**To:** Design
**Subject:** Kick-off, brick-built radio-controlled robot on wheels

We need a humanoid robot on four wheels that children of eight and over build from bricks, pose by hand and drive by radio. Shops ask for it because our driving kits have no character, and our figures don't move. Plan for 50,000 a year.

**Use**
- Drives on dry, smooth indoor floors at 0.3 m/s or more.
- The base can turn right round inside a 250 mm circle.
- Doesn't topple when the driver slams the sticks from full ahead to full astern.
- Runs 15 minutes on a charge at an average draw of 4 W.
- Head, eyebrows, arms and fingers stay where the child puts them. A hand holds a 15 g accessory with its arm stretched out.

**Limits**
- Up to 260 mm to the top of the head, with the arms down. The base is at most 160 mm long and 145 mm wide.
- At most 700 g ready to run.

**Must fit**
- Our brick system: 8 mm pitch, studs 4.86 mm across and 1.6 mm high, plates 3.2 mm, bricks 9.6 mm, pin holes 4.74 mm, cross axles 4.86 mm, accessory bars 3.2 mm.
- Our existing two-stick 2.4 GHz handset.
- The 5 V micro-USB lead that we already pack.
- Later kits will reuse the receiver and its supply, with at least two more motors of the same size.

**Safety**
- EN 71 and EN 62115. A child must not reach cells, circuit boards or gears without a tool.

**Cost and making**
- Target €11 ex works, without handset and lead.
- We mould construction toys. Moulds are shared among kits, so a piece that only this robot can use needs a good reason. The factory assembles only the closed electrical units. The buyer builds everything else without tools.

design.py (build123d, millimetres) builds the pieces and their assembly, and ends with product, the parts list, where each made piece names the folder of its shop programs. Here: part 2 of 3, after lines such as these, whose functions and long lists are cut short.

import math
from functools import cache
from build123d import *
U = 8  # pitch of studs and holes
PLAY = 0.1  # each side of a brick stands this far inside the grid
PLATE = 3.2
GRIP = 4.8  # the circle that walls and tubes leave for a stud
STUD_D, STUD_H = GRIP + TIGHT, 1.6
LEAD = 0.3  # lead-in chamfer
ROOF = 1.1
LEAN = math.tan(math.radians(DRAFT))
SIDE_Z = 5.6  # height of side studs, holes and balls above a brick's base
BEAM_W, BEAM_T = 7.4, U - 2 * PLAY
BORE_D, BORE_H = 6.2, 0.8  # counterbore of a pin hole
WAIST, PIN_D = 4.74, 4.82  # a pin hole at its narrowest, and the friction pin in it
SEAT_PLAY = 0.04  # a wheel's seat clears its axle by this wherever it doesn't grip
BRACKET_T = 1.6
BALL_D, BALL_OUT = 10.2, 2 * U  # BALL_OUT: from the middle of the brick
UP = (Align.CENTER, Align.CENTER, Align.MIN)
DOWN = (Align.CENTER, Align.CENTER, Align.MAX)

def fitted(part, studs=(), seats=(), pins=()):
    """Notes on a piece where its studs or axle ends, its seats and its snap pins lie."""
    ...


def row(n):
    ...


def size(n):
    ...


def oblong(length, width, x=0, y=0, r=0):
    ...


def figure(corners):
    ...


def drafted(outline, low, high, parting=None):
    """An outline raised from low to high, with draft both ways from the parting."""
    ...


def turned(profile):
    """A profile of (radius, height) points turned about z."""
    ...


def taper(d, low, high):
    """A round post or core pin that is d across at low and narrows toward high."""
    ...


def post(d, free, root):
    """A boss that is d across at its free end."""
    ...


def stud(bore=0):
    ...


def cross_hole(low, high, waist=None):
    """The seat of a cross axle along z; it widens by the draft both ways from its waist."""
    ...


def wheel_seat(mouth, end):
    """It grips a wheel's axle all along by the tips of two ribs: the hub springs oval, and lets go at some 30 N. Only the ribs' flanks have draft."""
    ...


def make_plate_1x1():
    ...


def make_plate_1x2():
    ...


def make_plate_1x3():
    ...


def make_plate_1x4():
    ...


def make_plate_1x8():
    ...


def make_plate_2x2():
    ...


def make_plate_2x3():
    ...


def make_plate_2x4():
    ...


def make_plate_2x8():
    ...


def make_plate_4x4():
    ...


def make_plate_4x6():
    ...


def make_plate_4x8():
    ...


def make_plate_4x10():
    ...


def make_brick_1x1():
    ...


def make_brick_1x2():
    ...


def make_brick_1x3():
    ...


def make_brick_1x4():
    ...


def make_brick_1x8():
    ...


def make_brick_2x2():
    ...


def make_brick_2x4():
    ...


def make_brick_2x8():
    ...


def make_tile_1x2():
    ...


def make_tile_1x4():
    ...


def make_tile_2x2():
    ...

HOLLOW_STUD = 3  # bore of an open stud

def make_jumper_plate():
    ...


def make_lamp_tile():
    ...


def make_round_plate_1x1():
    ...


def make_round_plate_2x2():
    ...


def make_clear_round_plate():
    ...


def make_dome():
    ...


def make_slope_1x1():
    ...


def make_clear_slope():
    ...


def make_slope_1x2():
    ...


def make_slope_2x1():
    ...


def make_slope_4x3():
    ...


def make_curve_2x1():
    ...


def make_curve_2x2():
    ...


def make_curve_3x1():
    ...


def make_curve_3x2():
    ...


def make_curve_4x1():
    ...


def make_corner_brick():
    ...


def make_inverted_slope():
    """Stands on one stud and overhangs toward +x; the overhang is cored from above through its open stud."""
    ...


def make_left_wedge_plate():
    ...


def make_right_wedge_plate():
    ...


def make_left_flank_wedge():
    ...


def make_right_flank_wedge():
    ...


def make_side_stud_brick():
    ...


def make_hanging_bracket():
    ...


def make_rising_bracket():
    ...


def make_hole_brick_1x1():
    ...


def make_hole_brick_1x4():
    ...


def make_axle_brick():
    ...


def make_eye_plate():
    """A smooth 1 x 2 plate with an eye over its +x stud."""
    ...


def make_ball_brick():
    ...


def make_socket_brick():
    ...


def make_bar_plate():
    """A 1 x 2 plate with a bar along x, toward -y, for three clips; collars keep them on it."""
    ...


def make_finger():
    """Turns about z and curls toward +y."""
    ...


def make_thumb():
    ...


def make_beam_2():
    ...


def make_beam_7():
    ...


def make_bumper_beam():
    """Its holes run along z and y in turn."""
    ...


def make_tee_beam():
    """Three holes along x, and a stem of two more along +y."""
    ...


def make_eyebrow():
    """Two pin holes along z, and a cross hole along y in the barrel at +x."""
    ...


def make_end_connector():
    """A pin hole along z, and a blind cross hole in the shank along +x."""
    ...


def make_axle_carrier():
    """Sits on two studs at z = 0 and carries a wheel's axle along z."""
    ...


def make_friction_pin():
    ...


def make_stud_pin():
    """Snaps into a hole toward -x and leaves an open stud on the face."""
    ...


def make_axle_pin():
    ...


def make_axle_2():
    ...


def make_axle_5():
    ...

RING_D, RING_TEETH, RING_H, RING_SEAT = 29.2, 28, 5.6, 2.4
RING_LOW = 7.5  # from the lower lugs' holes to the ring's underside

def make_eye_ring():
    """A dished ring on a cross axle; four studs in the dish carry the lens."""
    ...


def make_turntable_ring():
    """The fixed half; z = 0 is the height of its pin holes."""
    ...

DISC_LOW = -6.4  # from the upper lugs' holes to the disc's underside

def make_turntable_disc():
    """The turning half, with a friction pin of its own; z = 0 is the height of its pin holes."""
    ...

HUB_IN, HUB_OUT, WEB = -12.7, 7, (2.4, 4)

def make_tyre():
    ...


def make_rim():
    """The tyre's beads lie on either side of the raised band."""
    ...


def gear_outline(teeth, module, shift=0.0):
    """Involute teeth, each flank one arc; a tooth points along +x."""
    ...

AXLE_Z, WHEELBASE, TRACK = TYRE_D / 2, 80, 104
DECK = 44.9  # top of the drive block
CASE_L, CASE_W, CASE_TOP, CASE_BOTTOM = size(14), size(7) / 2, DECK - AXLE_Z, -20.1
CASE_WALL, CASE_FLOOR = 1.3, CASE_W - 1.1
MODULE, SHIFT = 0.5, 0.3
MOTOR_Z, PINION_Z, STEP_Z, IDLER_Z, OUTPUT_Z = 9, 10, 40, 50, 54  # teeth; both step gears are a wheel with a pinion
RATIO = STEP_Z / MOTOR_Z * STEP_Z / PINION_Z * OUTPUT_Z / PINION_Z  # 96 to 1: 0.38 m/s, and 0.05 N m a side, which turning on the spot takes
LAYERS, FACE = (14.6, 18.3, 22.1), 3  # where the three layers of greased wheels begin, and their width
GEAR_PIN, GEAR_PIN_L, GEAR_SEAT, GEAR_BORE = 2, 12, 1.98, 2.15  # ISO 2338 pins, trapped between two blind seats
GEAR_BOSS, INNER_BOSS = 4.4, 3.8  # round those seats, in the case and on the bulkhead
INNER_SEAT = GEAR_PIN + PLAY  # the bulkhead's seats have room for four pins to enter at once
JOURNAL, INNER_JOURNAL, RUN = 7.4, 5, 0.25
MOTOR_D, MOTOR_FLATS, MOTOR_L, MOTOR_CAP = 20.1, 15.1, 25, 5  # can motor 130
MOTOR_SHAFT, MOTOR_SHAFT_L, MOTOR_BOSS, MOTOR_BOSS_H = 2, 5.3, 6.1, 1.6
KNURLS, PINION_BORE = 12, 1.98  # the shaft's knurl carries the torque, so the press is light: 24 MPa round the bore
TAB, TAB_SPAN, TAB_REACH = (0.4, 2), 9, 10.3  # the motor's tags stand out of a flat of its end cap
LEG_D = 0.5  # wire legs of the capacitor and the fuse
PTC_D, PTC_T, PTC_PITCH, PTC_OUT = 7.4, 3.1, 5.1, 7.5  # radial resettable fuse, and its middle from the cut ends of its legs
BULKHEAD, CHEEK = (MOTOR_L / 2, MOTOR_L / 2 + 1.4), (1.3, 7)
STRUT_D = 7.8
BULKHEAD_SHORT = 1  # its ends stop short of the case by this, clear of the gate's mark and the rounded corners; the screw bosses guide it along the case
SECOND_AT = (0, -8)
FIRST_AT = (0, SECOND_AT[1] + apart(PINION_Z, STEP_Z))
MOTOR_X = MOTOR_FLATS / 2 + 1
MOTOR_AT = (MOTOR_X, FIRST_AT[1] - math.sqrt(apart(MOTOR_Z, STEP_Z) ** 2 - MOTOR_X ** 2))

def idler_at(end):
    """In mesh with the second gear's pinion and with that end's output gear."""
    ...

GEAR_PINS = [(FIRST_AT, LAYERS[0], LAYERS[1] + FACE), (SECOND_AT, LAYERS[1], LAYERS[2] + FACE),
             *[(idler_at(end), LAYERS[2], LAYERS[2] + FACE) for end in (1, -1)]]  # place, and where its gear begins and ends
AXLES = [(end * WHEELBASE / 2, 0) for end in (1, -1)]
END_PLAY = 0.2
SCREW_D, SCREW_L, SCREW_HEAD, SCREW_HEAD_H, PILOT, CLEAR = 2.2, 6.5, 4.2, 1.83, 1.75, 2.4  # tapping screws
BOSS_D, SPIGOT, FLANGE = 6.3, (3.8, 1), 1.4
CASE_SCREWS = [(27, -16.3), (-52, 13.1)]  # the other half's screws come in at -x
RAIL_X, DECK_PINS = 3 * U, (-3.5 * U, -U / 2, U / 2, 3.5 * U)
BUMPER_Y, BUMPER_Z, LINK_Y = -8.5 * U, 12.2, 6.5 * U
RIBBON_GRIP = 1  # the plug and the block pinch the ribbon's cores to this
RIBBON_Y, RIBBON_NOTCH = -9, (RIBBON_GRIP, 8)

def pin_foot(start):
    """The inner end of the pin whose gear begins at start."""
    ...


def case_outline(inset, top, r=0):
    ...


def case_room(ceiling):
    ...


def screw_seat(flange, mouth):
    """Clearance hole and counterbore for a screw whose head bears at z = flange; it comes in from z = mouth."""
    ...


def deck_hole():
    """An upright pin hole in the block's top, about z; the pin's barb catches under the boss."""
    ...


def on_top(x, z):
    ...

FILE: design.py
def make_drive_case():
    """Half of the block; the two halves are alike."""
    ceiling, under = CASE_TOP - CASE_WALL - 0.2, CASE_TOP + PLATE + BORE_H - BEAM_T
    mirrored = [(-x, y) for x, y in CASE_SCREWS]
    links = [(x, BUMPER_Z - AXLE_Z) for x in (LINK_Y, -LINK_Y)]
    top_studs = [(side * x, CASE_TOP, z) for side in (1, -1) for x, z in
                 [(x, z) for x in (4.5 * U, 5.5 * U) for z in (U, 2 * U, RAIL_X)] + [(x, RAIL_X) for x in (1.5 * U, 2.5 * U, 6.5 * U)]]
    side_studs = [(x + step, 0, CASE_W) for x, _ in AXLES for step in (U, -U)]
    with BuildPart() as case:
        add(drafted(case_outline(0, CASE_TOP + 1), 0, CASE_W))
        with Locations((0, CASE_TOP, 0)):
            Box(2 * CASE_L, 4, 4 * CASE_W, align=(Align.CENTER, Align.MIN, Align.CENTER), mode=Mode.SUBTRACT)
        add(case_room(ceiling), mode=Mode.SUBTRACT)
        # screw bosses, with spigots that locate the other half
        with Locations(*CASE_SCREWS, *mirrored):
            add(post(BOSS_D, 0, CASE_FLOOR))
        with Locations(*CASE_SCREWS):
            add(screw_seat(SPIGOT[1] + FLANGE, CASE_W), mode=Mode.SUBTRACT)
            Cylinder(SPIGOT[0] / 2 + PLAY, SPIGOT[1], align=UP, mode=Mode.SUBTRACT)
        with Locations(*mirrored):
            Cylinder(SPIGOT[0] / 2, SPIGOT[1], align=DOWN)
            add(taper(PILOT + PLAY, -SPIGOT[1], SCREW_L - FLANGE), mode=Mode.SUBTRACT)
            add(post(SCREW_HEAD, SCREW_L, CASE_W), mode=Mode.SUBTRACT)
        # ribs on which the bulkhead stops
        for x, y in [(side * x, y) for side in (1, -1) for x, y in ((WHEELBASE / 2, CASE_BOTTOM + 2.2), (2 * U + 1, ceiling - 0.5))]:
            with Locations(Location((x, y, CASE_FLOOR), (180, 0, 0))):
                add(drafted(oblong(1.3, 2.6), 0, CASE_FLOOR - BULKHEAD[1]))
        # seats of the gears' pins and journals
        for at, start, end in GEAR_PINS:
            with Locations(at):
                add(post(GEAR_BOSS, end + END_PLAY, CASE_FLOOR))
                with Locations((0, 0, pin_foot(start))):
                    Cylinder(GEAR_SEAT / 2, GEAR_PIN_L, align=UP, mode=Mode.SUBTRACT)
        with Locations(*AXLES):
            add(post(JOURNAL + 3, LAYERS[2] + FACE + END_PLAY, CASE_FLOOR))
            with Locations((0, 0, CASE_W)):
                Cylinder((JOURNAL + RUN) / 2, U / 2, align=DOWN, mode=Mode.SUBTRACT)
        # cross holes for the bumper's links, and pin holes for the deck beams
        with Locations(*links):
            add(post(BEAM_W - 0.4, CASE_W - U - ROOF, CASE_FLOOR))
            add(cross_hole(CASE_W - U, CASE_W, CASE_W - U), mode=Mode.SUBTRACT)
        with Locations(*[Location((x, (under + CASE_TOP) / 2 - 0.3, CASE_FLOOR), (180, 0, 0)) for x in DECK_PINS]):
            add(drafted(oblong(U + 0.4, CASE_TOP - under - 0.6), 0, CASE_FLOOR - RAIL_X + BEAM_W / 2))
        with Locations(*[on_top(x, RAIL_X) for x in DECK_PINS]):
            add(taper(BEAM_T, 0, PLATE))
            add(deck_hole(), mode=Mode.SUBTRACT)
        with Locations((RIBBON_Y, CASE_TOP, 0)):
            Box(RIBBON_NOTCH[0], 4, RIBBON_NOTCH[1], align=UP, mode=Mode.SUBTRACT)
        with Locations(*[on_top(x, z) for x, _, z in top_studs], *side_studs):
            add(stud())
    seats = [(x, y, CASE_W - U / 2) for x, y in links] + [(x, CASE_TOP + PLATE - BEAM_T / 2, RAIL_X) for x in DECK_PINS]
    return fitted(case.part, top_studs + side_studs, seats)


def make_bulkhead():
    """Carries one motor's nose and the other's tail, and the inner ends of the gears' pins."""
    low, high = BULKHEAD
    gap = CASE_WALL + LEAN * high + 0.05
    cheek_x, bore = MOTOR_X + (MOTOR_FLATS + CHEEK[0] + PLAY) / 2, INNER_JOURNAL + RUN
    with BuildPart() as wall:
        extrude(case_outline(gap, CASE_TOP - gap - 0.2).moved(Pos(Z=low)), high - low)
        Box(CASE_L - 2 * (gap + BULKHEAD_SHORT), CASE_L, 2 * CASE_W, mode=Mode.INTERSECT)
        with Locations(*[(side * x, y, low) for x, y in CASE_SCREWS for side in (1, -1)]):
            Box(BOSS_D + 0.6, BOSS_D + 0.6, U, mode=Mode.SUBTRACT)
        for x, thick in ((0, 2 * MOTOR_X - MOTOR_FLATS - PLAY), (cheek_x, CHEEK[0]), (-cheek_x, CHEEK[0])):
            with Locations(Location((x, MOTOR_AT[1], low), (180, 0, 0))):
                add(drafted(oblong(thick, CHEEK[1]), 0, U))  # cheeks for the motors' flats
        for at, start, _ in GEAR_PINS:
            with Locations(at):
                add(post(INNER_BOSS, start - END_PLAY, high))
                add(post(INNER_SEAT, pin_foot(start) - PLAY, start), mode=Mode.SUBTRACT)
        with Locations(*[(side * MOTOR_X, MOTOR_AT[1], low) for side in (1, -1)]):
            Cylinder(MOTOR_BOSS / 2 + 0.05, U, mode=Mode.SUBTRACT)
        # struts meet the other bulkhead's, and back the output gears when the axles are pressed in
        with Locations(*AXLES):
            add(post(STRUT_D, PLAY / 2, low))
            add(post(bore, low, 0), mode=Mode.SUBTRACT)
            with Locations((0, 0, low)):
                Cylinder(bore / 2, U, align=UP, mode=Mode.SUBTRACT)
    return fitted(wall.part)


def toothed(teeth, shift, low, high):
    with BuildPart() as wheel:
        extrude(gear_outline(teeth, MODULE, shift).moved(Pos(Z=low)), high - low)
    return wheel.part


def make_pinion():
    with BuildPart() as gear:
        add(toothed(MOTOR_Z, SHIFT, 0, FACE + PLAY))
        Cylinder(PINION_BORE / 2, 2 * U, mode=Mode.SUBTRACT)
    return fitted(gear.part)


def step_gear(length):
    """A wheel with a pinion on its outer face."""
    with BuildPart() as gear:
        add(toothed(STEP_Z, -SHIFT, 0, FACE))
        add(toothed(PINION_Z, SHIFT, FACE, length))
        Cylinder(GEAR_BORE / 2, 2 * U, mode=Mode.SUBTRACT)
    return fitted(gear.part)


def make_first_gear():
    return step_gear(LAYERS[1] + FACE - LAYERS[0])


def make_second_gear():
    return step_gear(LAYERS[2] + FACE - LAYERS[1])


def web_recess(teeth, hub):
    r = (teeth / 2 - 4.5) * MODULE
    return turned([(hub / 2, 0), (r, 0), (r - 0.2, FACE / 2), (hub / 2 + 0.2, FACE / 2)])


def make_idler_gear():
    with BuildPart() as gear:
        add(toothed(IDLER_Z, -SHIFT, 0, FACE))
        add(web_recess(IDLER_Z, GEAR_BOSS + 1), mode=Mode.SUBTRACT)
        Cylinder(GEAR_BORE / 2, 2 * U, mode=Mode.SUBTRACT)
    return fitted(gear.part)


AXLE_IN = TRACK / 2 + HUB_OUT - size(5) - PLAY  # inner end of a wheel's axle
SOCKET_Z = AXLE_IN - LAYERS[2]


def make_output_gear():
    """Runs on two journals, and takes the wheel's axle in its cross socket."""
    shoulder, end = BULKHEAD[1] + END_PLAY - LAYERS[2], CASE_W - PLAY - LAYERS[2]
    with BuildPart() as gear:
        add(toothed(OUTPUT_Z, SHIFT, 0, FACE))
        add(web_recess(OUTPUT_Z, JOURNAL + 0.6), mode=Mode.SUBTRACT)
        add(taper(JOURNAL, FACE, end))
        add(taper(JOURNAL, 0, shoulder))
        add(taper(INNER_JOURNAL, shoulder, BULKHEAD[0] - LAYERS[2]))
        ends = gear.edges().group_by(Axis.Z)
        chamfer(ends[0] + ends[-1], LEAD)
        add(wheel_seat(end, SOCKET_Z), mode=Mode.SUBTRACT)
        add(taper(INNER_JOURNAL - 2.2, BULKHEAD[0] - LAYERS[2], SOCKET_Z - ROOF), mode=Mode.SUBTRACT)
    return fitted(gear.part, [], [(0, 0, SOCKET_Z + BEAM_T / 2)])


def motor_can(width, top, length):
    with BuildPart() as can:
        with BuildSketch(Plane.XY.offset(top)):
            Circle(width / 2)
            Rectangle(width + 1, MOTOR_FLATS + width - MOTOR_D, mode=Mode.INTERSECT)
        extrude(amount=-length)
    return can.part


def make_motor():
    with BuildPart() as motor:
        add(motor_can(MOTOR_D, 0, MOTOR_L - MOTOR_CAP))
        fillet(motor.faces().sort_by(Axis.Z)[-1].edges(), 0.9)
        add(motor_can(MOTOR_D - 1, MOTOR_CAP - MOTOR_L, MOTOR_CAP))
        Cylinder(MOTOR_BOSS / 2, MOTOR_BOSS_H, align=UP)
        Cylinder(MOTOR_SHAFT / 2 + 0.02, 2 * MOTOR_BOSS_H + 2, mode=Mode.SUBTRACT)
        with Locations((0, 0, -MOTOR_L)):
            Cylinder(MOTOR_BOSS / 2, MOTOR_BOSS_H, align=DOWN)
        with Locations(*[(side * TAB_SPAN / 2, -TAB_REACH / 2, MOTOR_CAP / 2 - MOTOR_L) for side in (1, -1)]):
            Box(TAB[0], TAB_REACH, TAB[1])
    return fitted(motor.part)


def make_motor_shaft():
    with BuildPart() as shaft:
        with Locations((0, 0, -MOTOR_BOSS_H - 0.9)):
            Cylinder(MOTOR_SHAFT / 2, MOTOR_SHAFT_L + MOTOR_BOSS_H + 0.9, align=UP)
        chamfer(shaft.edges().group_by(Axis.Z)[-1], 0.2)
        with Locations((0, 0, MOTOR_SHAFT_L)), PolarLocations(MOTOR_SHAFT / 2, KNURLS, 180 / KNURLS):
            Box(0.15, 0.15, FACE, rotation=(0, 0, 45), align=DOWN, mode=Mode.SUBTRACT)
    return fitted(shaft.part)


def make_capacitor():
    """Axial ceramic capacitor, its legs cut to lie on the motor's tags."""
    with BuildPart() as part:
        Cylinder(1.1, 4, rotation=(0, 90, 0))
        Cylinder(LEG_D / 2, TAB_SPAN + TAB[0], rotation=(0, 90, 0))
    return fitted(part.part)


def make_motor_fuse():
    """One leg lies on a tag of the motor, and the ribbon's core is soldered to the other."""
    with BuildPart() as part:
        with Locations((PTC_OUT, 0, PTC_PITCH / 2)):
            Cylinder(PTC_D / 2, PTC_T, rotation=(90, 0, 0))
        fillet(part.edges().filter_by(GeomType.CIRCLE), 0.8)
        with Locations(*[Location((0, 0, z), (0, 90, 0)) for z in (0, PTC_PITCH)]):
            Cylinder(LEG_D / 2, PTC_OUT, align=UP)
    return fitted(part.part)


def make_gear_pin():
    with BuildPart() as pin:
        Cylinder(GEAR_PIN / 2, GEAR_PIN_L, align=UP)
        chamfer(pin.edges().filter_by(GeomType.CIRCLE), 0.2)
    return fitted(pin.part)


def make_screw():
    r, head = SCREW_D / 2, SCREW_HEAD / 2
    with BuildPart() as screw:
        add(turned([(0, -SCREW_L), (0.2, -SCREW_L), (r, 1.76 - SCREW_L), (r, 0), (head, 0), (head, 1.06), (1.4, SCREW_HEAD_H), (0, SCREW_HEAD_H)]))
        with Locations((0, 0, SCREW_HEAD_H)):
            Box(2.2, 0.5, 1.1, align=DOWN, mode=Mode.SUBTRACT)
            Box(0.5, 2.2, 1.1, align=DOWN, mode=Mode.SUBTRACT)
    return fitted(screw.part)


# ---------------------------------------------------------------- receiver and battery box
# Drawn about the middle of the joint between its shells: z toward the studded face, y up.
BOX_W, BOX_L, BOX_FRONT, BOX_BACK, BOX_WALL = size(4), size(8), 7, 25, 1.3
BOX_Y, BOX_Z = BOX_FRONT - 2 * U, 11 * U  # where that middle lies in the robot
PORTS = [(x, y) for x in (-U, U) for y in (-2.5 * U, 2.5 * U)]
PORT, PORT_WINDOW, PORT_FEET = (12.6, 6), (10, 3.6), 4
PORT_NOTCH = (0.8, 0.4, 1.7)  # in the long sides of a port's window: width, depth and distance from the middle
PORT_DEPTH, PORT_FLOOR, PORT_SLOT = 2, 1, (7.1, 1)  # the floor of a port steadies its blades
BOX_STUDS = [(x, y) for x in row(4) for y in (-1.5 * U, 1.5 * U)] + [(x, y) for x in (-1.5 * U, 1.5 * U) for y in row(2)]
BUTTON_AT, BUTTON, BUTTON_DISH, BUTTON_TRAVEL = (0, U / 2), 6.4, 4.6, 0.25
BUTTON_FREE = 0.3  # room over the button's flange, so that no tolerance holds the switch down
USB_AT, USB, USB_H, USB_DEPTH = (0, -U / 2), (7.5, 2.5), 7, 3.8  # micro-USB B
USB_CORNER = 0.9  # the shell's two cut corners leave the micro-B mouth of 6.9 its narrow side of 5.4
USB_LEGS, USB_LEG, USB_LEG_HOLE = [(x, -0.55) for x in (-3.6, 3.6)], (0.3, 0.9, 1.8), 1.1  # its shell is soldered through the board
USB_COLLAR = 2.8  # the front shell holds the socket over this height, and takes the cable's side pull
BOARD, BOARD_R, BOARD_T, BOARD_Z = (27.6, 44), 1, 1, -1.2
BOARD_SCREWS, BOARD_HOLE = [(-10.4, 0), (10.4, 0)], 2.4
CELL, FOAM_T = (27, 30, 5.8), 1  # pouch cell 582728, its length with the protection board
BAY_L = 31.9  # leaves the cells more than 0.5 of room at each end
BAY_WALL, BAY_TOP, LEAD_WAY = 1.4, -3, 10.4  # walls shut the cells and their leads off from the pin holes
BAY_Y = (BAY_L + BAY_WALL) / 2
BOARD_RESTS, REST = [(x, y) for x in (-13.6, 13.6) for y in (-BAY_Y, BAY_Y)], (2.6, BAY_WALL)  # ribs of both shells take the plugs' force
PAD_HOLE = 0.9
# The cells' connector is a keyed JST PH with four poles at 2 mm, socket S4B-PH-K and plug PHR-4
PH_AT, PH_POLES, PH_PIN, PH_REACH, PH_HOLE = (0, 15.5), [-3, -1, 1, 3], 0.5, 3.4, 0.75
PH_SOCKET, PH_BACK, PH_PLUG, PH_IN, PH_KEY = (9.9, 7.6, 4.8), 1.35, (8.7, 6.85, 3.5), 4.85, 5.8  # PH_BACK: behind the pins; PH_IN: how deep the plug goes
BOX_SCREWS, BOX_POST = [(0, -3.5 * U), (0, 3.5 * U)], -3.6
CONTACT_PITCH, CONTACT_T = 1.7, 0.5
CONTACTS = [x / U * CONTACT_PITCH for x in row(4)]
BLADE_W, BLADE_TAIL, BLADE_L, TAIL_L = 1.2, 0.6, 8.2, 2
HEADER, HEADER_TIGHT = (7.6, 2.6, 2.6), 0.03  # a port's four blades are pressed into one carrier up to their shoulders
SWITCH, SWITCH_H, PLUNGER = 4.5, 3.2, (2.4, 1.3)
END_HOLES = [(x, z) for x in (-U, U) for z in (BOX_Y + U / 2, BOX_Y - U / 2, BOX_Y - 1.5 * U)]
SIDE_HOLES = [(y, z) for y in (-2.5 * U, 2.5 * U) for z in (BOX_Y, BOX_Y - U)]
CATCH_DEPTH = BEAM_T - BORE_H  # a pin's barb catches this far inside a face
GROOVE = (0.6, 0.2)


def port_rim():
    """The raised surround of a four-pole port, with its two feet."""
    with BuildPart() as rim:
        add(drafted(oblong(*PORT, r=1.4), 0, STUD_H))
        with Locations(*[(x, -PORT[1] / 2, 0) for x in (-PORT_FEET, PORT_FEET)]):
            Box(1.1, 1.4, STUD_H, align=UP)
    return rim.part


def port_window():
    with BuildPart() as window:
        add(drafted(oblong(*PORT_WINDOW, r=0.6), -PORT_DEPTH, PORT_DEPTH, PORT_DEPTH))
        with GridLocations(2 * PORT_NOTCH[2], 1, 2, 1):
            Box(PORT_NOTCH[0], PORT_WINDOW[1] + 2 * PORT_NOTCH[1], PORT_DEPTH, align=UP)
    return window.part


def funnel(mouth, low):
    """A lead-in that narrows from its mouth at z = low."""
    with BuildPart() as lead:
        extrude(mouth.moved(Pos(Z=low)), LEAD, taper=45)
    return lead.part


def usb_outline(grow):
    w, h, cut = USB[0] / 2 + grow, USB[1] / 2 + grow, USB_CORNER + grow * (2 - math.sqrt(2))
    return figure([(-w, -h), (w, -h), (w, h - cut), (w - cut, h), (cut - w, h), (-w, h - cut)])


def make_box_front():
    step, inside = BOX_FRONT - PLATE, BOX_FRONT - 1.2
    studs = [(x, y, BOX_FRONT) for x, y in BOX_STUDS]
    with BuildPart() as shell:
        add(drafted(oblong(BOX_W, BOX_L), 0, step))
        add(drafted(oblong(BOX_W, size(6)), 0, BOX_FRONT))
        add(drafted(oblong(BOX_W - 2 * BOX_WALL, BOX_L - 2 * BOX_WALL), 0, step - 1.2), mode=Mode.SUBTRACT)
        add(drafted(oblong(BOX_W - 2 * BOX_WALL, size(6) - 2 * BOX_WALL), 0, inside), mode=Mode.SUBTRACT)
        with Locations(*[(0, y, BOX_FRONT) for y in (-U, U)]):
            Box(BOX_W, *GROOVE, align=DOWN, mode=Mode.SUBTRACT)
        with Locations(*[(0, y, BOX_FRONT) for y in (-2 * U, 2 * U)]):
            Box(GROOVE[0], 2 * U, GROOVE[1], align=DOWN, mode=Mode.SUBTRACT)
        with Locations(*[Location((x, y, BOX_FRONT), (0, 0, 180 * (y > 0))) for x, y in PORTS]):
            add(port_rim())
            add(drafted(oblong(*PORT, r=1.4), -PORT_DEPTH - PORT_FLOOR, -1, -1))
            add(port_window(), mode=Mode.SUBTRACT)
            Box(*PORT_SLOT, U, mode=Mode.SUBTRACT)
            add(funnel(oblong(*[side + 2 * LEAD for side in PORT_SLOT]), -PORT_DEPTH - PORT_FLOOR), mode=Mode.SUBTRACT)
        for x, y in BOARD_RESTS:
            add(drafted(oblong(*REST, x, y), 0, inside, inside))
        with Locations(*studs):
            add(stud())
        with Locations((*BUTTON_AT, BOX_FRONT)):
            Box(BUTTON + 0.4, BUTTON + 0.4, PLATE, mode=Mode.SUBTRACT)
        with Locations((*USB_AT, inside)):
            add(drafted(oblong(USB[0] + 2 * BOX_WALL, USB[1] + 2 * BOX_WALL, r=1), -USB_COLLAR, 0, 0))
            add(funnel(usb_outline(PLAY + LEAD), -USB_COLLAR), mode=Mode.SUBTRACT)
        extrude(usb_outline(PLAY).moved(Pos(*USB_AT, inside)), -USB_COLLAR, mode=Mode.SUBTRACT)
        extrude(usb_outline(0.4).moved(Pos(*USB_AT, inside)), PLATE, mode=Mode.SUBTRACT)
        with Locations(*BOARD_SCREWS):
            add(post(2 * SCREW_D, BOARD_Z + BOARD_T, inside))
            add(taper(PILOT + 0.05, BOARD_Z + BOARD_T, inside), mode=Mode.SUBTRACT)
        with Locations(*BOX_SCREWS):
            add(post(2 * SCREW_D, BOX_POST, step - 1.2))
            add(taper(PILOT + PLAY, BOX_POST, step - 1.4), mode=Mode.SUBTRACT)
    return fitted(shell.part, studs)


def face_hole():
    """A pin hole from a face at z = 0 down to where the barb catches."""
    waist = WAIST / 2
    return turned([(0, 0.5), (BORE_D / 2, 0.5), (BORE_D / 2, -BORE_H), (waist + LEAN * 3, -BORE_H), (waist, -U / 2), (waist, -CATCH_DEPTH), (0, -CATCH_DEPTH)])


def box_holes():
    """Where the back shell's pin holes lie, z pointing out of the face."""
    ends = [Location((x, -BOX_L / 2, z), (90, 0, 0)) for x, z in END_HOLES]
    return ends + [Location((side * BOX_W / 2, y, z), (0, side * 90, 0)) for side in (1, -1) for y, z in SIDE_HOLES]


def make_box_back():
    floor = BOX_WALL - BOX_BACK
    studs = [(x, BOX_L / 2, BOX_Y - y) for x in row(4) for y in row(4)[1:]]
    with BuildPart() as shell:
        with Locations((0, 0, -BOX_BACK)):
            Box(BOX_W, BOX_L, BOX_BACK, align=UP)  # its four sides are formed by slides
        add(drafted(oblong(BOX_W - 2 * BOX_WALL, BOX_L - 2 * BOX_WALL), floor, 0, 0), mode=Mode.SUBTRACT)
        with Locations(*[(x, (CATCH_DEPTH - BOX_L) / 2 + 0.3, 0) for x in (-U, U)]):
            add(drafted(oblong(BEAM_W, CATCH_DEPTH - 0.6), floor, END_HOLES[0][1] + BEAM_W / 2))
        with Locations(*[(side * (BOX_W - CATCH_DEPTH - 0.6) / 2, y, 0) for side in (1, -1) for y in (-2.5 * U, 2.5 * U)]):
            add(drafted(oblong(CATCH_DEPTH - 0.6, BEAM_W - 0.4), floor, SIDE_HOLES[0][1] + BEAM_W / 2))
        # the cells' bay: a wall at each end, and a walled way for the leads in the upper one
        add(drafted(oblong(BOX_W - BOX_WALL, BAY_WALL, y=-BAY_Y), floor, BAY_TOP))
        x, y, edge, end = LEAD_WAY / 2, BAY_Y - BAY_WALL / 2, (BOX_W - BOX_WALL) / 2, BOX_SCREWS[1][1] - BOSS_D / 2
        outer, far = x + BAY_WALL, end + BAY_WALL
        corner = add(drafted(figure([(x, y), (edge, y), (edge, y + BAY_WALL), (outer, y + BAY_WALL), (outer, far), (-1, far), (-1, end), (x, end)]), floor, BAY_TOP))
        mirror(corner, Plane.YZ)
        add(drafted(oblong(2 * U, BOSS_D, y=BOX_SCREWS[0][1] - LEAD), floor, BOX_POST))  # ties the lower screw's boss to its neighbours
        for x, y in BOARD_RESTS:
            add(drafted(oblong(*REST, x, y), floor, BOARD_Z - PLAY))
        with Locations(*BOX_SCREWS):
            add(post(BOSS_D, BOX_POST + SPIGOT[1], floor))
            add(screw_seat(BOX_POST - FLANGE, -BOX_BACK), mode=Mode.SUBTRACT)
            with Locations((0, 0, BOX_POST)):
                Cylinder(SCREW_D + PLAY, SPIGOT[1], align=UP, mode=Mode.SUBTRACT)
        with Locations(*box_holes()):
            add(face_hole(), mode=Mode.SUBTRACT)
        with Locations(*[Location(p, (-90, 0, 0)) for p in studs]):
            add(stud())
    return fitted(shell.part, studs, [tuple((place * Pos(Z=-BEAM_T / 2)).position) for place in box_holes()])


def make_board():
    with BuildPart() as board:
        extrude(oblong(*BOARD, r=BOARD_R), BOARD_T)
        with Locations(*BOARD_SCREWS):
            Cylinder(BOARD_HOLE / 2, U, mode=Mode.SUBTRACT)
        with Locations(*[(x + step, y) for x, y in PORTS for step in CONTACTS]):
            Cylinder(PAD_HOLE / 2, U, mode=Mode.SUBTRACT)
        with Locations(PH_AT), Locations(*[(x, 0) for x in PH_POLES]):
            Cylinder(PH_HOLE / 2, U, mode=Mode.SUBTRACT)
        with Locations(USB_AT), Locations(*USB_LEGS):
            Cylinder(USB_LEG_HOLE / 2, U, mode=Mode.SUBTRACT)
    return fitted(board.part)


BLADE_HALF = [(BLADE_TAIL / 2 - PLAY, -TAIL_L), (BLADE_TAIL / 2, LEAD - TAIL_L), (BLADE_TAIL / 2, HEADER[2]), (BLADE_W / 2, HEADER[2]),
              (BLADE_W / 2, BLADE_L - LEAD), (BLADE_W / 2 - LEAD, BLADE_L)]
BLADE = BLADE_HALF + [(-x, y) for x, y in BLADE_HALF[::-1]]


def make_port_header():
    """Keeps a port's blades upright, square and evenly spaced while they are soldered."""
    with BuildPart() as header:
        add(drafted(oblong(*HEADER[:2]), 0, HEADER[2]))
        with Locations(*[(x, 0) for x in CONTACTS]):
            Box(BLADE_TAIL - HEADER_TIGHT, CONTACT_T, HEADER[2], align=UP, mode=Mode.SUBTRACT)
    return fitted(header.part)


def make_port_contact():
    with BuildPart() as blade:
        extrude(figure(BLADE), CONTACT_T)
    return fitted(blade.part)


def make_usb_socket():
    with BuildPart() as socket:
        extrude(usb_outline(0), USB_H)
        extrude(usb_outline(-0.3).moved(Pos(Z=USB_H - USB_DEPTH)), USB_H, mode=Mode.SUBTRACT)
        with Locations((0, -0.3, 0)):
            Box(5, 0.6, USB_H - 0.8, align=UP)
        with Locations(*USB_LEGS):
            Box(*USB_LEG, align=DOWN)
    return fitted(socket.part)


PH_MOUTH = PH_BACK - PH_SOCKET[1]


def make_cell_socket():
    """Stands on z = 0 with its pins on the x axis, and opens toward -y; a slot in its roof keys the plug."""
    with BuildPart() as socket:
        with Locations((0, PH_MOUTH + PH_SOCKET[1] / 2, 0)):
            Box(*PH_SOCKET, align=UP)
        with Locations((0, PH_MOUTH, PH_SOCKET[2] / 2)):
            Box(PH_PLUG[0] + PLAY, 2 * PH_IN, PH_PLUG[2] + PLAY, mode=Mode.SUBTRACT)
            Box(PH_KEY + PLAY, 2 * PH_IN, PH_SOCKET[2], align=UP, mode=Mode.SUBTRACT)
        with Locations(*[(x, 0) for x in PH_POLES]):
            Box(PH_PIN, PH_PIN, TAIL_L + BOARD_T, align=DOWN)
            with Locations((0, PH_MOUTH + PH_IN, PH_SOCKET[2] / 2)):
                Box(PH_PIN, PH_REACH, PH_PIN, align=(Align.CENTER, Align.MAX, Align.CENTER))
    return fitted(socket.part)


def make_cell_plug():
    rear = PH_MOUTH + PH_IN - PH_PLUG[1]
    with BuildPart() as plug:
        with Locations((0, rear + PH_PLUG[1] / 2, PH_SOCKET[2] / 2)):
            Box(*PH_PLUG)
            Box(PH_KEY, PH_PLUG[1], PH_SOCKET[2] / 2, align=UP)
        with Locations((0, rear + 0.5, PH_SOCKET[2] / 2)):
            Box(PH_SOCKET[0] - PLAY, 1, PH_PLUG[2])
        with Locations(*[(x, PH_MOUTH + PH_IN, PH_SOCKET[2] / 2) for x in PH_POLES]):
            Box(PH_PIN - SEAT_PLAY, 2 * (PH_REACH + LEAD), PH_PIN - SEAT_PLAY, mode=Mode.SUBTRACT)
    return fitted(plug.part)


def make_switch():
    with BuildPart() as switch:
        Box(SWITCH, SWITCH, SWITCH_H, align=UP)
        with Locations((0, 0, SWITCH_H)):
            Cylinder(PLUNGER[0] / 2 + 0.03, 1 + BUTTON_TRAVEL, align=DOWN, mode=Mode.SUBTRACT)
    return fitted(switch.part)


def make_switch_plunger():
    with BuildPart() as plunger:
        with Locations((0, 0, SWITCH_H - 1)):
            Cylinder(PLUNGER[0] / 2, 1 + PLUNGER[1], align=UP)
    return fitted(plunger.part)


BUTTON_Z = BOARD_Z + BOARD_T + SWITCH_H + PLUNGER[1]


def make_button():
    """Its flange lies under the box's face; the indicator shines through it."""
    flange, top = BOX_FRONT - 1.2 - BUTTON_FREE - BUTTON_Z, BOX_FRONT - BUTTON_Z
    with BuildPart() as button:
        Box(BUTTON + 1.8, BUTTON + 1.8, flange, align=UP)
        extrude(oblong(BUTTON, BUTTON, r=0.6), top)
        with Locations((0, 0, top)):
            Box(BUTTON_DISH, BUTTON_DISH, GROOVE[1], align=DOWN, mode=Mode.SUBTRACT)
            Cylinder(BUTTON / 4, GROOVE[1] + LEAD, align=DOWN, mode=Mode.SUBTRACT)
    return fitted(button.part)


def make_cell():
    with BuildPart() as cell:
        Box(*CELL, align=UP)
        fillet(cell.edges().filter_by(Axis.Y), 1.6)
    return fitted(cell.part)


FOAM = (20, 26, 2)  # width, length and corner radius


def make_foam_pad():
    with BuildPart() as pad:
        extrude(oblong(*FOAM[:2], r=FOAM[2]), FOAM_T)
    return fitted(pad.part)


# ---------------------------------------------------------------- plug: 2 x 2 studs, its port at -y, drawn about the middle of its base
PLUG_H, PLUG_SPLIT = 6.4, 3
RELIEF, RELIEF_L, RELIEF_WAY, RELIEF_PANEL = 8.6, 5.4, (6.7, 1.6), (6.6, 3.4)
# A tongue round the forks finds the port's window, within 0.15, 0.9 before they meet the blades
TONGUE, TONGUE_LOW, BLADE_WAY = (9.6, 3.3), PLAY - PORT_DEPTH, (6.9, 1)
# A fork's two legs spring on a blade with 1 N; its head lies between base and cap, and its tail is the next plug's blade
FORK_T, FORK_W, FORK_LEGS, FORK_SLIT, FORK_GAP, FORK_EAR = 0.4, 5, 1.8, 0.6, CONTACT_T - 0.1, 0.7
FORK_LOW, FORK_NOSE, FORK_CROTCH, FORK_SHOULDER, FORK_TOP = -1.6, -1, 3.3, 4.4, 7.6  # heights
FORK_HALF = [(FORK_SLIT / 2, FORK_CROTCH), (FORK_SLIT / 2, FORK_NOSE + 0.6), (FORK_GAP / 2, FORK_NOSE), (FORK_GAP / 2 + LEAD, FORK_LOW), (FORK_LEGS / 2, FORK_LOW),
             (FORK_LEGS / 2, PLUG_SPLIT), (FORK_W / 2, PLUG_SPLIT), (FORK_W / 2, PLUG_H - ROOF), (FORK_W / 2 - FORK_EAR, PLUG_H - ROOF),
             (FORK_W / 2 - FORK_EAR, FORK_SHOULDER), (CONTACT_T / 2, FORK_SHOULDER), (CONTACT_T / 2, FORK_TOP)]
FORK = FORK_HALF + [(-x, y) for x, y in FORK_HALF[::-1]]
PLUG_WALL, RIB_H = 1.2, (RELIEF_WAY[1] - RIBBON_GRIP) / 2


def grip_rib(low):
    """One of the two ribs that pinch the ribbon."""
    with BuildPart() as rib:
        extrude(oblong(RELIEF_WAY[0] - 0.2, 1, y=-U - RELIEF_L / 2).moved(Pos(Z=low)), RIB_H)
    return rib.part

def make_plug_base():
    studs = [(x, U / 2, 0) for x in row(2)]
    with BuildPart() as base:
        Box(size(2), size(2), PLUG_SPLIT, align=UP)
        with Locations((0, -U - RELIEF_L / 2 + PLAY, PLUG_SPLIT)):
            Box(RELIEF, RELIEF_L, PLUG_WALL, align=DOWN)
        with Locations((0, U / 2 + 0.6, PLUG_SPLIT)):  # a tongue that locates the cap
            Box(size(2) - 2 * PLUG_WALL - PLAY, U - 2 * PLUG_WALL - 1.5, 0.8, align=UP)
        with Locations(*studs):
            Cylinder(GRIP / 2, STUD_H + PLAY, align=UP, mode=Mode.SUBTRACT)
        with Locations((0, -U / 2 - 0.7, 0)):
            Box(PORT[0] + 0.3, PORT[1] + 1.7, STUD_H + PLAY, align=UP, mode=Mode.SUBTRACT)
        add(drafted(oblong(*TONGUE, y=-U / 2, r=0.6), TONGUE_LOW, STUD_H + PLAY, STUD_H + PLAY))
        chamfer(base.edges().group_by(Axis.Z)[0], LEAD)
        with Locations((0, -U / 2, TONGUE_LOW)):
            Box(*BLADE_WAY, STUD_H - TONGUE_LOW, align=UP, mode=Mode.SUBTRACT)
            with Locations(*[(x, 0) for x in CONTACTS]):
                Box(FORK_T + PLAY, FORK_LEGS + 2 * PLAY, PLUG_SPLIT - TONGUE_LOW, align=UP, mode=Mode.SUBTRACT)
        add(grip_rib(PLUG_SPLIT))
    return fitted(base.part, [], studs)


def make_plug_cap():
    """Carries two open studs and a port, so that plugs stack."""
    height = PLUG_H - PLUG_SPLIT
    with BuildPart() as cap:
        add(drafted(oblong(size(2), size(2)), 0, height))
        with Locations((0, -U - RELIEF_L / 2 + PLAY + 0.2, 0)):
            Box(RELIEF, RELIEF_L + 0.4, height - 0.6, align=UP)
        with Locations((0, -U - RELIEF_L / 2, height - 0.6)):
            Box(*RELIEF_PANEL, GROOVE[1], align=DOWN, mode=Mode.SUBTRACT)
        Box(size(2) - 2 * PLUG_WALL, size(2) - 2 * PLUG_WALL, height - ROOF, align=UP, mode=Mode.SUBTRACT)
        with Locations((0, -U - RELIEF_L / 2, 0)):
            Box(RELIEF_WAY[0], RELIEF_L + 4, RELIEF_WAY[1], align=UP, mode=Mode.SUBTRACT)
        add(grip_rib(RELIEF_WAY[1] - RIB_H))
        with Locations(*[(x, U / 2, height) for x in row(2)]):
            add(stud(HOLLOW_STUD))
        with Locations((0, -U / 2, height)):
            add(port_rim())
            add(port_window(), mode=Mode.SUBTRACT)
    return fitted(cap.part)


def make_plug_contact():
    with BuildPart() as fork:
        extrude(figure(FORK), FORK_T)
    return fitted(fork.part)


# ---------------------------------------------------------------- the pose
NECK_TURN, HEAD_TILT = -31, 8
BROW_LIFT = {1: 14, -1: 50}  # 1 is the robot's left side, -1 its right
UPPER_ARM = {1: (169, 46, 42), -1: (-47, -62, 144)}  # turns about x, y and z
FOREARM = {1: (-164, -58, 174), -1: (26, 8, -75)}
FINGER_CURL = {1: (-19, 5, 20), -1: (36, 30, 42)}
THUMB_CURL = {1: 5, -1: -20}
SIDES = {1: "left", -1: "right"}

# ---------------------------------------------------------------- what the posed joints can do; a range ends where pieces meet, or after a full turn
HEAD_ROCK = 14.5  # to either side of level
BROW_SWING, FINGER_SWING, THUMB_SWING = (-5, 213), (-107, 85), (-110, 28)  # from level, and from straight
MIDDLE_SWING = (-107, 80)  # the middle finger closes on the thumb
BALLS = {
    # both arms are alike: they hang, rise above level and twist, and the elbows bend either way
    "left shoulder": {"range": {"tilt": [-180, 180], "lean": [-35, 35], "turn": [-79, 71]}, "after": {"left shoulder.tilt": 110, "left shoulder.turn": -5}},
    "right shoulder": {"range": {"tilt": [-206, 146], "lean": [-44, 21], "turn": [-134, 24]},
                       "after": {"right shoulder.tilt": 30, "right shoulder.lean": -10, "right shoulder.turn": -120}},
    "left elbow": {"range": {"tilt": [-6, 242], "lean": [-15, 62], "turn": [-5, 128]},
                   "after": {"left shoulder.tilt": -160, "left shoulder.lean": 30, "left shoulder.turn": -50, "left elbow.tilt": 70, "left elbow.lean": 15, "left elbow.turn": 10}},
    "right elbow": {"range": {"tilt": [-45, 0], "lean": [0, 181], "turn": [0, 128]}, "after": {"right shoulder.lean": -15, "right shoulder.turn": -75}},
}

# ---------------------------------------------------------------- where the larger groups lie
NOSE_Z = BUMPER_Z + BEAM_T / 2
DECK_BEAM_Z = DECK + PLATE + BEAM_T / 2
CHEST_Y, CHEST_Z = -2 * U, BOX_Z + 4 * U  # the plane on which the breastplate is built, and the top of the box
SHOULDER_Z = CHEST_Z + 8 * PLATE  # underside of the shoulders' brackets
TOP_Z = CHEST_Z + 10 * PLATE
NECK_Y, NECK_Z = U / 2, TOP_Z - PLATE + SIDE_Z
MOUNT_Z = NECK_Z + RING_LOW + RING_H - RING_SEAT - DISC_LOW
PIVOT_Z = MOUNT_Z + 2 * U
FACE_Y, FACE_Z = -3 * U, PIVOT_Z - SIDE_Z + PLATE
EYE_X, BROW_X = 2 * U, 1.5 * U
ARM_L = 2 * U + 2 * BALL_OUT  # shoulder to elbow
LEAF = U + BRACKET_T  # from an arm's middle to the faces of its brackets

# ---------------------------------------------------------------- the parts list: shape, material or source, and finish
WHITE, BLUE, BLACK, TAN, NATURAL = "#f2f0ec plastic", "#0d4fb0 plastic", "#151517 plastic", "#c9b79a plastic", "#ece8dc plastic"
DARK_GREY, LIGHT_GREY = "#4a4c50 plastic", "#9a9da3 plastic"
TURQUOISE, ICE_BLUE, YELLOW = "#00d2c3 clear plastic", "#3ab4d8 clear plastic", "#f5e000 clear plastic"
POM = "acetal (POM)"
MOTOR_NAME = "small brushed DC motor 130, 6 V, 12500 rpm, short knurled shaft"
CELL_NAME = "lithium polymer pouch cell 582728, 3.7 V, 400 mAh, 10 C, with protection board and 10 k thermistor"
SWITCH_NAME = "tactile switch 4.5 x 4.5 x 4.5, surface mount, 1.6 N"
KIT = {
    "Tan axle 2": (make_axle_2, POM, TAN),
    "Black axle 5": (make_axle_5, POM, BLACK),
    "Black axle pin": (make_axle_pin, POM, BLACK),
    "Blue axle pin": (make_axle_pin, POM, BLUE),
    "Black beam 2": (make_beam_2, "ABS", BLACK),
    "Black beam 7": (make_beam_7, "ABS", BLACK),
    "White brick 1x1": (make_brick_1x1, "ABS", WHITE),
    "White brick 1x2": (make_brick_1x2, "ABS", WHITE),
    "White brick 1x3": (make_brick_1x3, "ABS", WHITE),
    "Black brick 1x4": (make_brick_1x4, "ABS", BLACK),
    "White brick 1x4": (make_brick_1x4, "ABS", WHITE),
    "White brick 1x8": (make_brick_1x8, "ABS", WHITE),
    "White brick 2x2": (make_brick_2x2, "ABS", WHITE),
    "White brick 2x4": (make_brick_2x4, "ABS", WHITE),
    "White brick 2x8": (make_brick_2x8, "ABS", WHITE),
    "Blue curve 2x1": (make_curve_2x1, "ABS", BLUE),
    "White curve 2x1": (make_curve_2x1, "ABS", WHITE),
    "Blue curve 2x2": (make_curve_2x2, "ABS", BLUE),
    "White curve 3x1": (make_curve_3x1, "ABS", WHITE),
    "White curve 3x2": (make_curve_3x2, "ABS", WHITE),
    "Blue curve 4x1": (make_curve_4x1, "ABS", BLUE),
    "Black friction pin": (make_friction_pin, POM, BLACK),
    "Blue friction pin": (make_friction_pin, POM, BLUE),
    "White hole brick 1x1": (make_hole_brick_1x1, "ABS", WHITE),
    "Black hole brick 1x4": (make_hole_brick_1x4, "ABS", BLACK),
    "Blue hole brick 1x4": (make_hole_brick_1x4, "ABS", BLUE),
    "Blue jumper plate": (make_jumper_plate, "ABS", BLUE),
    "White jumper plate": (make_jumper_plate, "ABS", WHITE),
    "Blue left flank wedge": (make_left_flank_wedge, "ABS", BLUE),
    "White left wedge plate": (make_left_wedge_plate, "ABS", WHITE),
    "Black plate 1x1": (make_plate_1x1, "ABS", BLACK),
    "White plate 1x1": (make_plate_1x1, "ABS", WHITE),
    "Black plate 1x2": (make_plate_1x2, "ABS", BLACK),
    "Grey plate 1x2": (make_plate_1x2, "ABS", DARK_GREY),
    "White plate 1x2": (make_plate_1x2, "ABS", WHITE),
    "Black plate 1x3": (make_plate_1x3, "ABS", BLACK),
    "White plate 1x3": (make_plate_1x3, "ABS", WHITE),
    "Black plate 1x4": (make_plate_1x4, "ABS", BLACK),
    "White plate 1x4": (make_plate_1x4, "ABS", WHITE),
    "White plate 1x8": (make_plate_1x8, "ABS", WHITE),
    "Grey plate 2x2": (make_plate_2x2, "ABS", DARK_GREY),
    "White plate 2x2": (make_plate_2x2, "ABS", WHITE),
    "White plate 2x3": (make_plate_2x3, "ABS", WHITE),
    "Black plate 2x4": (make_plate_2x4, "ABS", BLACK),
    "White plate 2x4": (make_plate_2x4, "ABS", WHITE),
    "White plate 2x8": (make_plate_2x8, "ABS", WHITE),
    "White plate 4x4": (make_plate_4x4, "ABS", WHITE),
    "White plate 4x6": (make_plate_4x6, "ABS", WHITE),
    "White plate 4x8": (make_plate_4x8, "ABS", WHITE),
    "White plate 4x10": (make_plate_4x10, "ABS", WHITE),
    "Blue right flank wedge": (make_right_flank_wedge, "ABS", BLUE),
    "White right wedge plate": (make_right_wedge_plate, "ABS", WHITE),
    "White round plate 2x2": (make_round_plate_2x2, "ABS", WHITE),
    "Blue slope 1x1": (make_slope_1x1, "ABS", BLUE),
    "White slope 1x1": (make_slope_1x1, "ABS", WHITE),
    "Grey slope 1x2": (make_slope_1x2, "ABS", DARK_GREY),
    "White slope 1x2": (make_slope_1x2, "ABS", WHITE),
    "Grey slope 2x1": (make_slope_2x1, "ABS", DARK_GREY),
    "White slope 4x3": (make_slope_4x3, "ABS", WHITE),
    "Grey tile 1x2": (make_tile_1x2, "ABS", DARK_GREY),
    "White tile 1x2": (make_tile_1x2, "ABS", WHITE),
    "Grey tile 1x4": (make_tile_1x4, "ABS", DARK_GREY),
    "White tile 1x4": (make_tile_1x4, "ABS", WHITE),
    "Blue tile 2x2": (make_tile_2x2, "ABS", BLUE),
    "Grey tile 2x2": (make_tile_2x2, "ABS", DARK_GREY),
    "White tile 2x2": (make_tile_2x2, "ABS", WHITE),
    "Inverted slope": (make_inverted_slope, "ABS", WHITE),
    "Corner brick": (make_corner_brick, "ABS", WHITE),
    "Side stud brick": (make_side_stud_brick, "ABS", WHITE),
    "Axle brick": (make_axle_brick, "ABS", WHITE),
    "Rising bracket": (make_rising_bracket, "ABS", WHITE),
    "Hanging bracket": (make_hanging_bracket, "ABS", WHITE),
    "Eye plate": (make_eye_plate, "ABS", BLACK),
    "Turquoise dome": (make_dome, "PC", TURQUOISE),
    "Colourless round plate": (make_clear_round_plate, "PC", "clear"),
    "Lamp tile": (make_lamp_tile, "PC", TURQUOISE),
    "Round lamp": (make_round_plate_1x1, "PC", TURQUOISE),
    "Yellow lamp": (make_clear_slope, "PC", YELLOW),
    "Eye lens": (make_dome, "PC", ICE_BLUE),
    "Eye ring": (make_eye_ring, "ABS", BLACK),
    "Eyebrow": (make_eyebrow, "ABS", BLACK),
    "Turntable ring": (make_turntable_ring, "PA6", BLACK),
    "Turntable disc": (make_turntable_disc, POM, BLACK),
    "Tee beam": (make_tee_beam, "ABS", LIGHT_GREY),
    "Ball brick": (make_ball_brick, "ABS", DARK_GREY),
    "Socket brick": (make_socket_brick, "ABS", DARK_GREY),
    "Bar plate": (make_bar_plate, "ABS", DARK_GREY),
    "Finger": (make_finger, POM, DARK_GREY),
    "Thumb": (make_thumb, POM, DARK_GREY),
    "Bumper beam": (make_bumper_beam, "ABS", BLACK),
    "End connector": (make_end_connector, "ABS", BLACK),
    "Stud pin": (make_stud_pin, POM, LIGHT_GREY),
    "Axle carrier": (make_axle_carrier, "ABS", LIGHT_GREY),
    "Rim": (make_rim, "ABS", LIGHT_GREY),
    "Tyre": (make_tyre, "TPE", "black rubber"),
    "Drive case": (make_drive_case, "ABS", BLACK),
    "Bulkhead": (make_bulkhead, "ABS", BLACK),
    "Pinion": (make_pinion, POM, NATURAL),
    "First gear": (make_first_gear, "PA6", NATURAL),
    "Second gear": (make_second_gear, POM, NATURAL),
    "Idler gear": (make_idler_gear, "PA6", NATURAL),
    "Output gear": (make_output_gear, POM, NATURAL),
    "Box front": (make_box_front, "ABS", LIGHT_GREY),
    "Box back": (make_box_back, "ABS", DARK_GREY),
    "Button": (make_button, "PC", "#6f7378 clear plastic"),
    "Board": (make_board, "FR4", "green"),
    "Port contact": (make_port_contact, "phosphor bronze", "tin"),
    "Port header": (make_port_header, "PBT-GF30", BLACK),
    "Foam pad": (make_foam_pad, "foam", "black foam"),
    "Plug base": (make_plug_base, "ABS", LIGHT_GREY),
    "Plug cap": (make_plug_cap, "ABS", LIGHT_GREY),
    "Plug contact": (make_plug_contact, "phosphor bronze", "tin"),
    "Motor": (make_motor, {"bought": MOTOR_NAME, "material": "steel", "grams": 16.6}, "zinc steel"),
    "Motor shaft": (make_motor_shaft, {"bought": MOTOR_NAME, "material": "steel", "grams": 0.2}, "steel"),
    "Capacitor": (make_capacitor, {"bought": "axial ceramic capacitor 100 nF 50 V", "material": "ceramic", "grams": 0.1}, "#d9a441 paint"),
    "Motor fuse": (make_motor_fuse, {"bought": "radial resettable PTC fuse, 60 V, holds 0.3 A, trips at 0.6 A", "material": "plastic", "grams": 0.3}, "#d9b441 paint"),
    "Gear pin": (make_gear_pin, {"bought": "ISO2338 2x12"}, "steel"),
    "Screw": (make_screw, {"bought": "TAPPING 2.2x6.5"}, "zinc steel"),
    "Cell": (make_cell, {"bought": CELL_NAME, "material": "foil pouch, lithium polymer", "grams": 10}, "silver foil"),
    "Cell socket": (make_cell_socket, {"bought": "JST S4B-PH-K side-entry socket, 4 poles, 2 A", "material": "plastic", "grams": 0.3}, NATURAL),
    "Cell plug": (make_cell_plug, {"bought": "JST PHR-4 keyed plug with crimp contacts, 2 A", "material": "plastic", "grams": 0.2}, NATURAL),
    "USB socket": (make_usb_socket, {"bought": "upright micro-USB B socket with through-hole shell legs, 5 V 1.8 A", "material": "steel", "grams": 0.3}, "nickel"),
    "Switch": (make_switch, {"bought": SWITCH_NAME, "material": "plastic", "grams": 0.1}, "black plastic"),
    "Switch plunger": (make_switch_plunger, {"bought": SWITCH_NAME, "material": "plastic", "grams": 0.02}, "black plastic"),
}

PLACES, BODIES, FITS = {name: [] for name in KIT}, {}, []
shape = cache(lambda make: make())


def point(place, p=(0, 0, 0)):
    return [round(v, 3) for v in (place * Pos(*p)).position]


def heading(place, way):
    return [round(v, 5) for v in (place * Pos(*way)).position - place.position]


def copies(name):
    return [place * shape(KIT[name][0]) for place in PLACES[name]]


class Build:
    """Places pieces in a frame, on one body, and keeps the order in which they go on."""

    def __init__(self, body, frame=Location(), steps=None):
        self.body, self.frame, self.steps = body, frame, [] if steps is None else steps

    def at(self, place, body=None):
        return Build(body or self.body, self.frame * place, self.steps)

    def aside(self, place=Location(), body=None):
        return Build(body or self.body, self.frame * place)

    def note(self, name, place, body=None):
        PLACES[name].append(self.frame * place)
        copy = f"{name}-{len(PLACES[name])}"
        BODIES.setdefault(body or self.body, []).append(copy)
        FITS.append((copy, shape(KIT[name][0]), self.frame * place))
        return copy

    def step(self, names, way=(0, 0, 1), travel=12):
        self.steps.append({"put": names, "from": heading(self.frame, way), "travel": travel} if self.steps else {"put": names})

    def put(self, name, place, way=(0, 0, 1), travel=12, body=None):
        copy = self.note(name, place, body)
        self.step([copy], way, travel)
        return copy

    def tuck(self, name, place, *moves, body=None):
        """Puts a piece in round a corner; the moves lead from its place outward."""
        copy = self.note(name, place, body)
        self.steps.append({"put": [copy], "path": [heading(self.frame, move) for move in moves]})
        return copy

    def lay(self, name, x, y, z, turn=0, under=False):
        """Presses a brick on with its studs along the frame's z."""
        return self.put(name, Location((x, y, z), (0, 0, turn)), (0, 0, -1 if under else 1))

    def pair(self, name, x, y, z, turn=0, under=False):
        """The same on both sides of x = 0."""
        self.lay(name, x, y, z, turn, under)
        self.lay(name, -x, y, z, 180 - turn, under)

    def push(self, name, p, way, body=None, travel=12, turn=0):
        """A pin or axle whose +x end points out along way; turn is about its own axis."""
        return self.put(name, Location(Plane(p, x_dir=way, z_dir=(0, 1, 0) if way[2] else (0, 0, 1))) * Rot(X=turn), way, travel, body)

    def take(self, name, group, way=(0, 0, 1), travel=12, path=None):
        self.steps.append({"group": name, "steps": group.steps})
        if path:
            self.steps.append({"put": ["@" + name], "path": [heading(self.frame, move) for move in path]})
        elif len(self.steps) == 1:
            self.steps.append({"put": ["@" + name]})
        else:
            self.step(["@" + name], way, travel)


JOINS, JOINTS, COUPLES, DRIVES, WHEELS = [], [], [], [], []
FORWARD = Rot(X=90)  # studs toward -y


def hinge(name, on, place, way=(0, 0, 1), **more):
    JOINTS.append({"name": name, "type": "hinge", "on": on, "moves": name, "at": point(place), "axis": heading(place, way), **more})


def span(swing, pose):
    return [end - pose for end in swing]


def meshed(driver, teeth, at, their_teeth, to):
    """The angle at which a wheel at `to` meshes with one at `at` that stands at the angle driver."""
    toward = math.degrees(math.atan2(to[1] - at[1], to[0] - at[0]))
    return toward + 180 + 180 / their_teeth - (driver - toward) * teeth / their_teeth


def side_frame(side):
    return Location(Plane((0, 0, AXLE_Z), x_dir=(0, side, 0), z_dir=(side, 0, 0)))


FIRST_TURN = meshed(0, STEP_Z, SECOND_AT, PINION_Z, FIRST_AT)
PINION_TURN = meshed(FIRST_TURN, STEP_Z, FIRST_AT, MOTOR_Z, MOTOR_AT)
IDLER_TURN = {end: meshed(0, PINION_Z, SECOND_AT, IDLER_Z, idler_at(end)) for end in (1, -1)}
OUTPUT_TURN = {end: meshed(IDLER_TURN[end], IDLER_Z, idler_at(end), OUTPUT_Z, (end * WHEELBASE / 2, 0)) for end in (1, -1)}
TAGS_AT = Pos(MOTOR_X + TAB_REACH, MOTOR_AT[1], (MOTOR_CAP - MOTOR_L) / 2)  # midway between the tips of a motor's tags
PTC_AT = TAGS_AT * Pos(-1.5, -(TAB_SPAN + TAB[0] + LEG_D) / 2, 0)


def wheel_name(side, end):
    return f"{SIDES[side]} {'front' if side * end < 0 else 'rear'} wheel"


def build_drive_block(robot):
    block, core = robot.aside(), robot.aside()
    frames = {side: side_frame(side) for side in SIDES}
    nose = Pos(*MOTOR_AT, BULKHEAD[0])
    motors, pinions, cases = {}, {}, {}
    core.at(frames[1]).put("Bulkhead", Location())
    for side, name in SIDES.items():
        part, rotor = robot.aside(frames[side]), f"{name} motor"
        motors[side] = [part.note("Motor", nose * Rot(Z=90)), part.note("Motor shaft", nose, rotor)]
        part.step(motors[side])
        capacitor = part.put("Capacitor", TAGS_AT * Pos(X=LEG_D / 2) * Rot(Z=90), (1, 0, 0))
        fuse = part.put("Motor fuse", PTC_AT, (0, -1, 0))
        pinions[side] = part.put("Pinion", Pos(*MOTOR_AT, LAYERS[0]) * Rot(Z=PINION_TURN), body=rotor)
        JOINS.extend([[pinions[side], motors[side][1], "press"], [capacitor, motors[side][0], "solder"], [fuse, motors[side][0], "solder"]])
        core.take(rotor, part, (-1, 0, 0), 45)
        hinge(rotor, "base", frames[side] * nose)
    core.at(frames[-1]).put("Bulkhead", Location(), travel=28)
    block.take("motors", core)

    for side, name in SIDES.items():
        half = robot.aside(frames[side])
        inward = dict(way=(0, 0, -1), travel=30)
        cases[side] = half.put("Drive case", Location())
        for at, start, _ in GEAR_PINS:
            JOINS.append([half.put("Gear pin", Pos(*at, pin_foot(start)), **inward), cases[side], "press"])
        outputs, idlers = {}, {}
        for end in (1, -1):
            wheel = wheel_name(side, end)
            idler = wheel.replace("wheel", "idler")
            outputs[end] = wheel, half.put("Output gear", Pos(end * WHEELBASE / 2, 0, LAYERS[2]) * Rot(Z=OUTPUT_TURN[end]), body=wheel, **inward), OUTPUT_Z
            idlers[end] = idler, half.put("Idler gear", Pos(*idler_at(end), LAYERS[2]) * Rot(Z=IDLER_TURN[end]), body=idler, **inward), IDLER_Z
            hinge(wheel, "base", frames[side] * Pos(end * WHEELBASE / 2, 0, CASE_W))
            hinge(idler, "base", frames[side] * Pos(*idler_at(end), LAYERS[2]))
        second = f"{name} second gear", half.put("Second gear", Pos(*SECOND_AT, LAYERS[1]), body=f"{name} second gear", **inward)
        first = f"{name} first gear", half.put("First gear", Pos(*FIRST_AT, LAYERS[0]) * Rot(Z=FIRST_TURN), body=f"{name} first gear", **inward)
        hinge(second[0], "base", frames[side] * Pos(*SECOND_AT, LAYERS[1]))
        hinge(first[0], "base", frames[side] * Pos(*FIRST_AT, LAYERS[0]))
        front, rear = -side, side
        for follower, driver in ((idlers[front], outputs[front]), ((*second, PINION_Z), idlers[front]), (idlers[rear], (*second, PINION_Z)), (outputs[rear], idlers[rear]),
                                 ((*first, PINION_Z), (*second, STEP_Z)), ((f"{name} motor", pinions[side], MOTOR_Z), (*first, STEP_Z))):
            COUPLES.append({"follows": follower[0], "drive": driver[0], "ratio": -driver[2] / follower[2], "between": [follower[1], driver[1]]})
        DRIVES.append({"joint": outputs[front][0], "by": motors[side], "rated": round(MOTOR_RATED * RATIO * EFFICIENCY, 3),
                       "peak": round(MOTOR_PEAK * RATIO * EFFICIENCY, 3), "speed": round(MOTOR_RPM * 6 / RATIO), "brake": False})
        block.take(f"{name} gears", half, (side, 0, 0), 32)
    for side in SIDES:
        for at in CASE_SCREWS:
            block.at(frames[side]).put("Screw", Pos(*at, SPIGOT[1] + FLANGE), travel=34)
    robot.take("drive block", block)


MOTOR_RATED, MOTOR_PEAK, MOTOR_RPM, EFFICIENCY = 0.0007, 0.0029, 12500, 0.75  # N m at 6 V; the peak is at the bridge's limit of 0.75 A
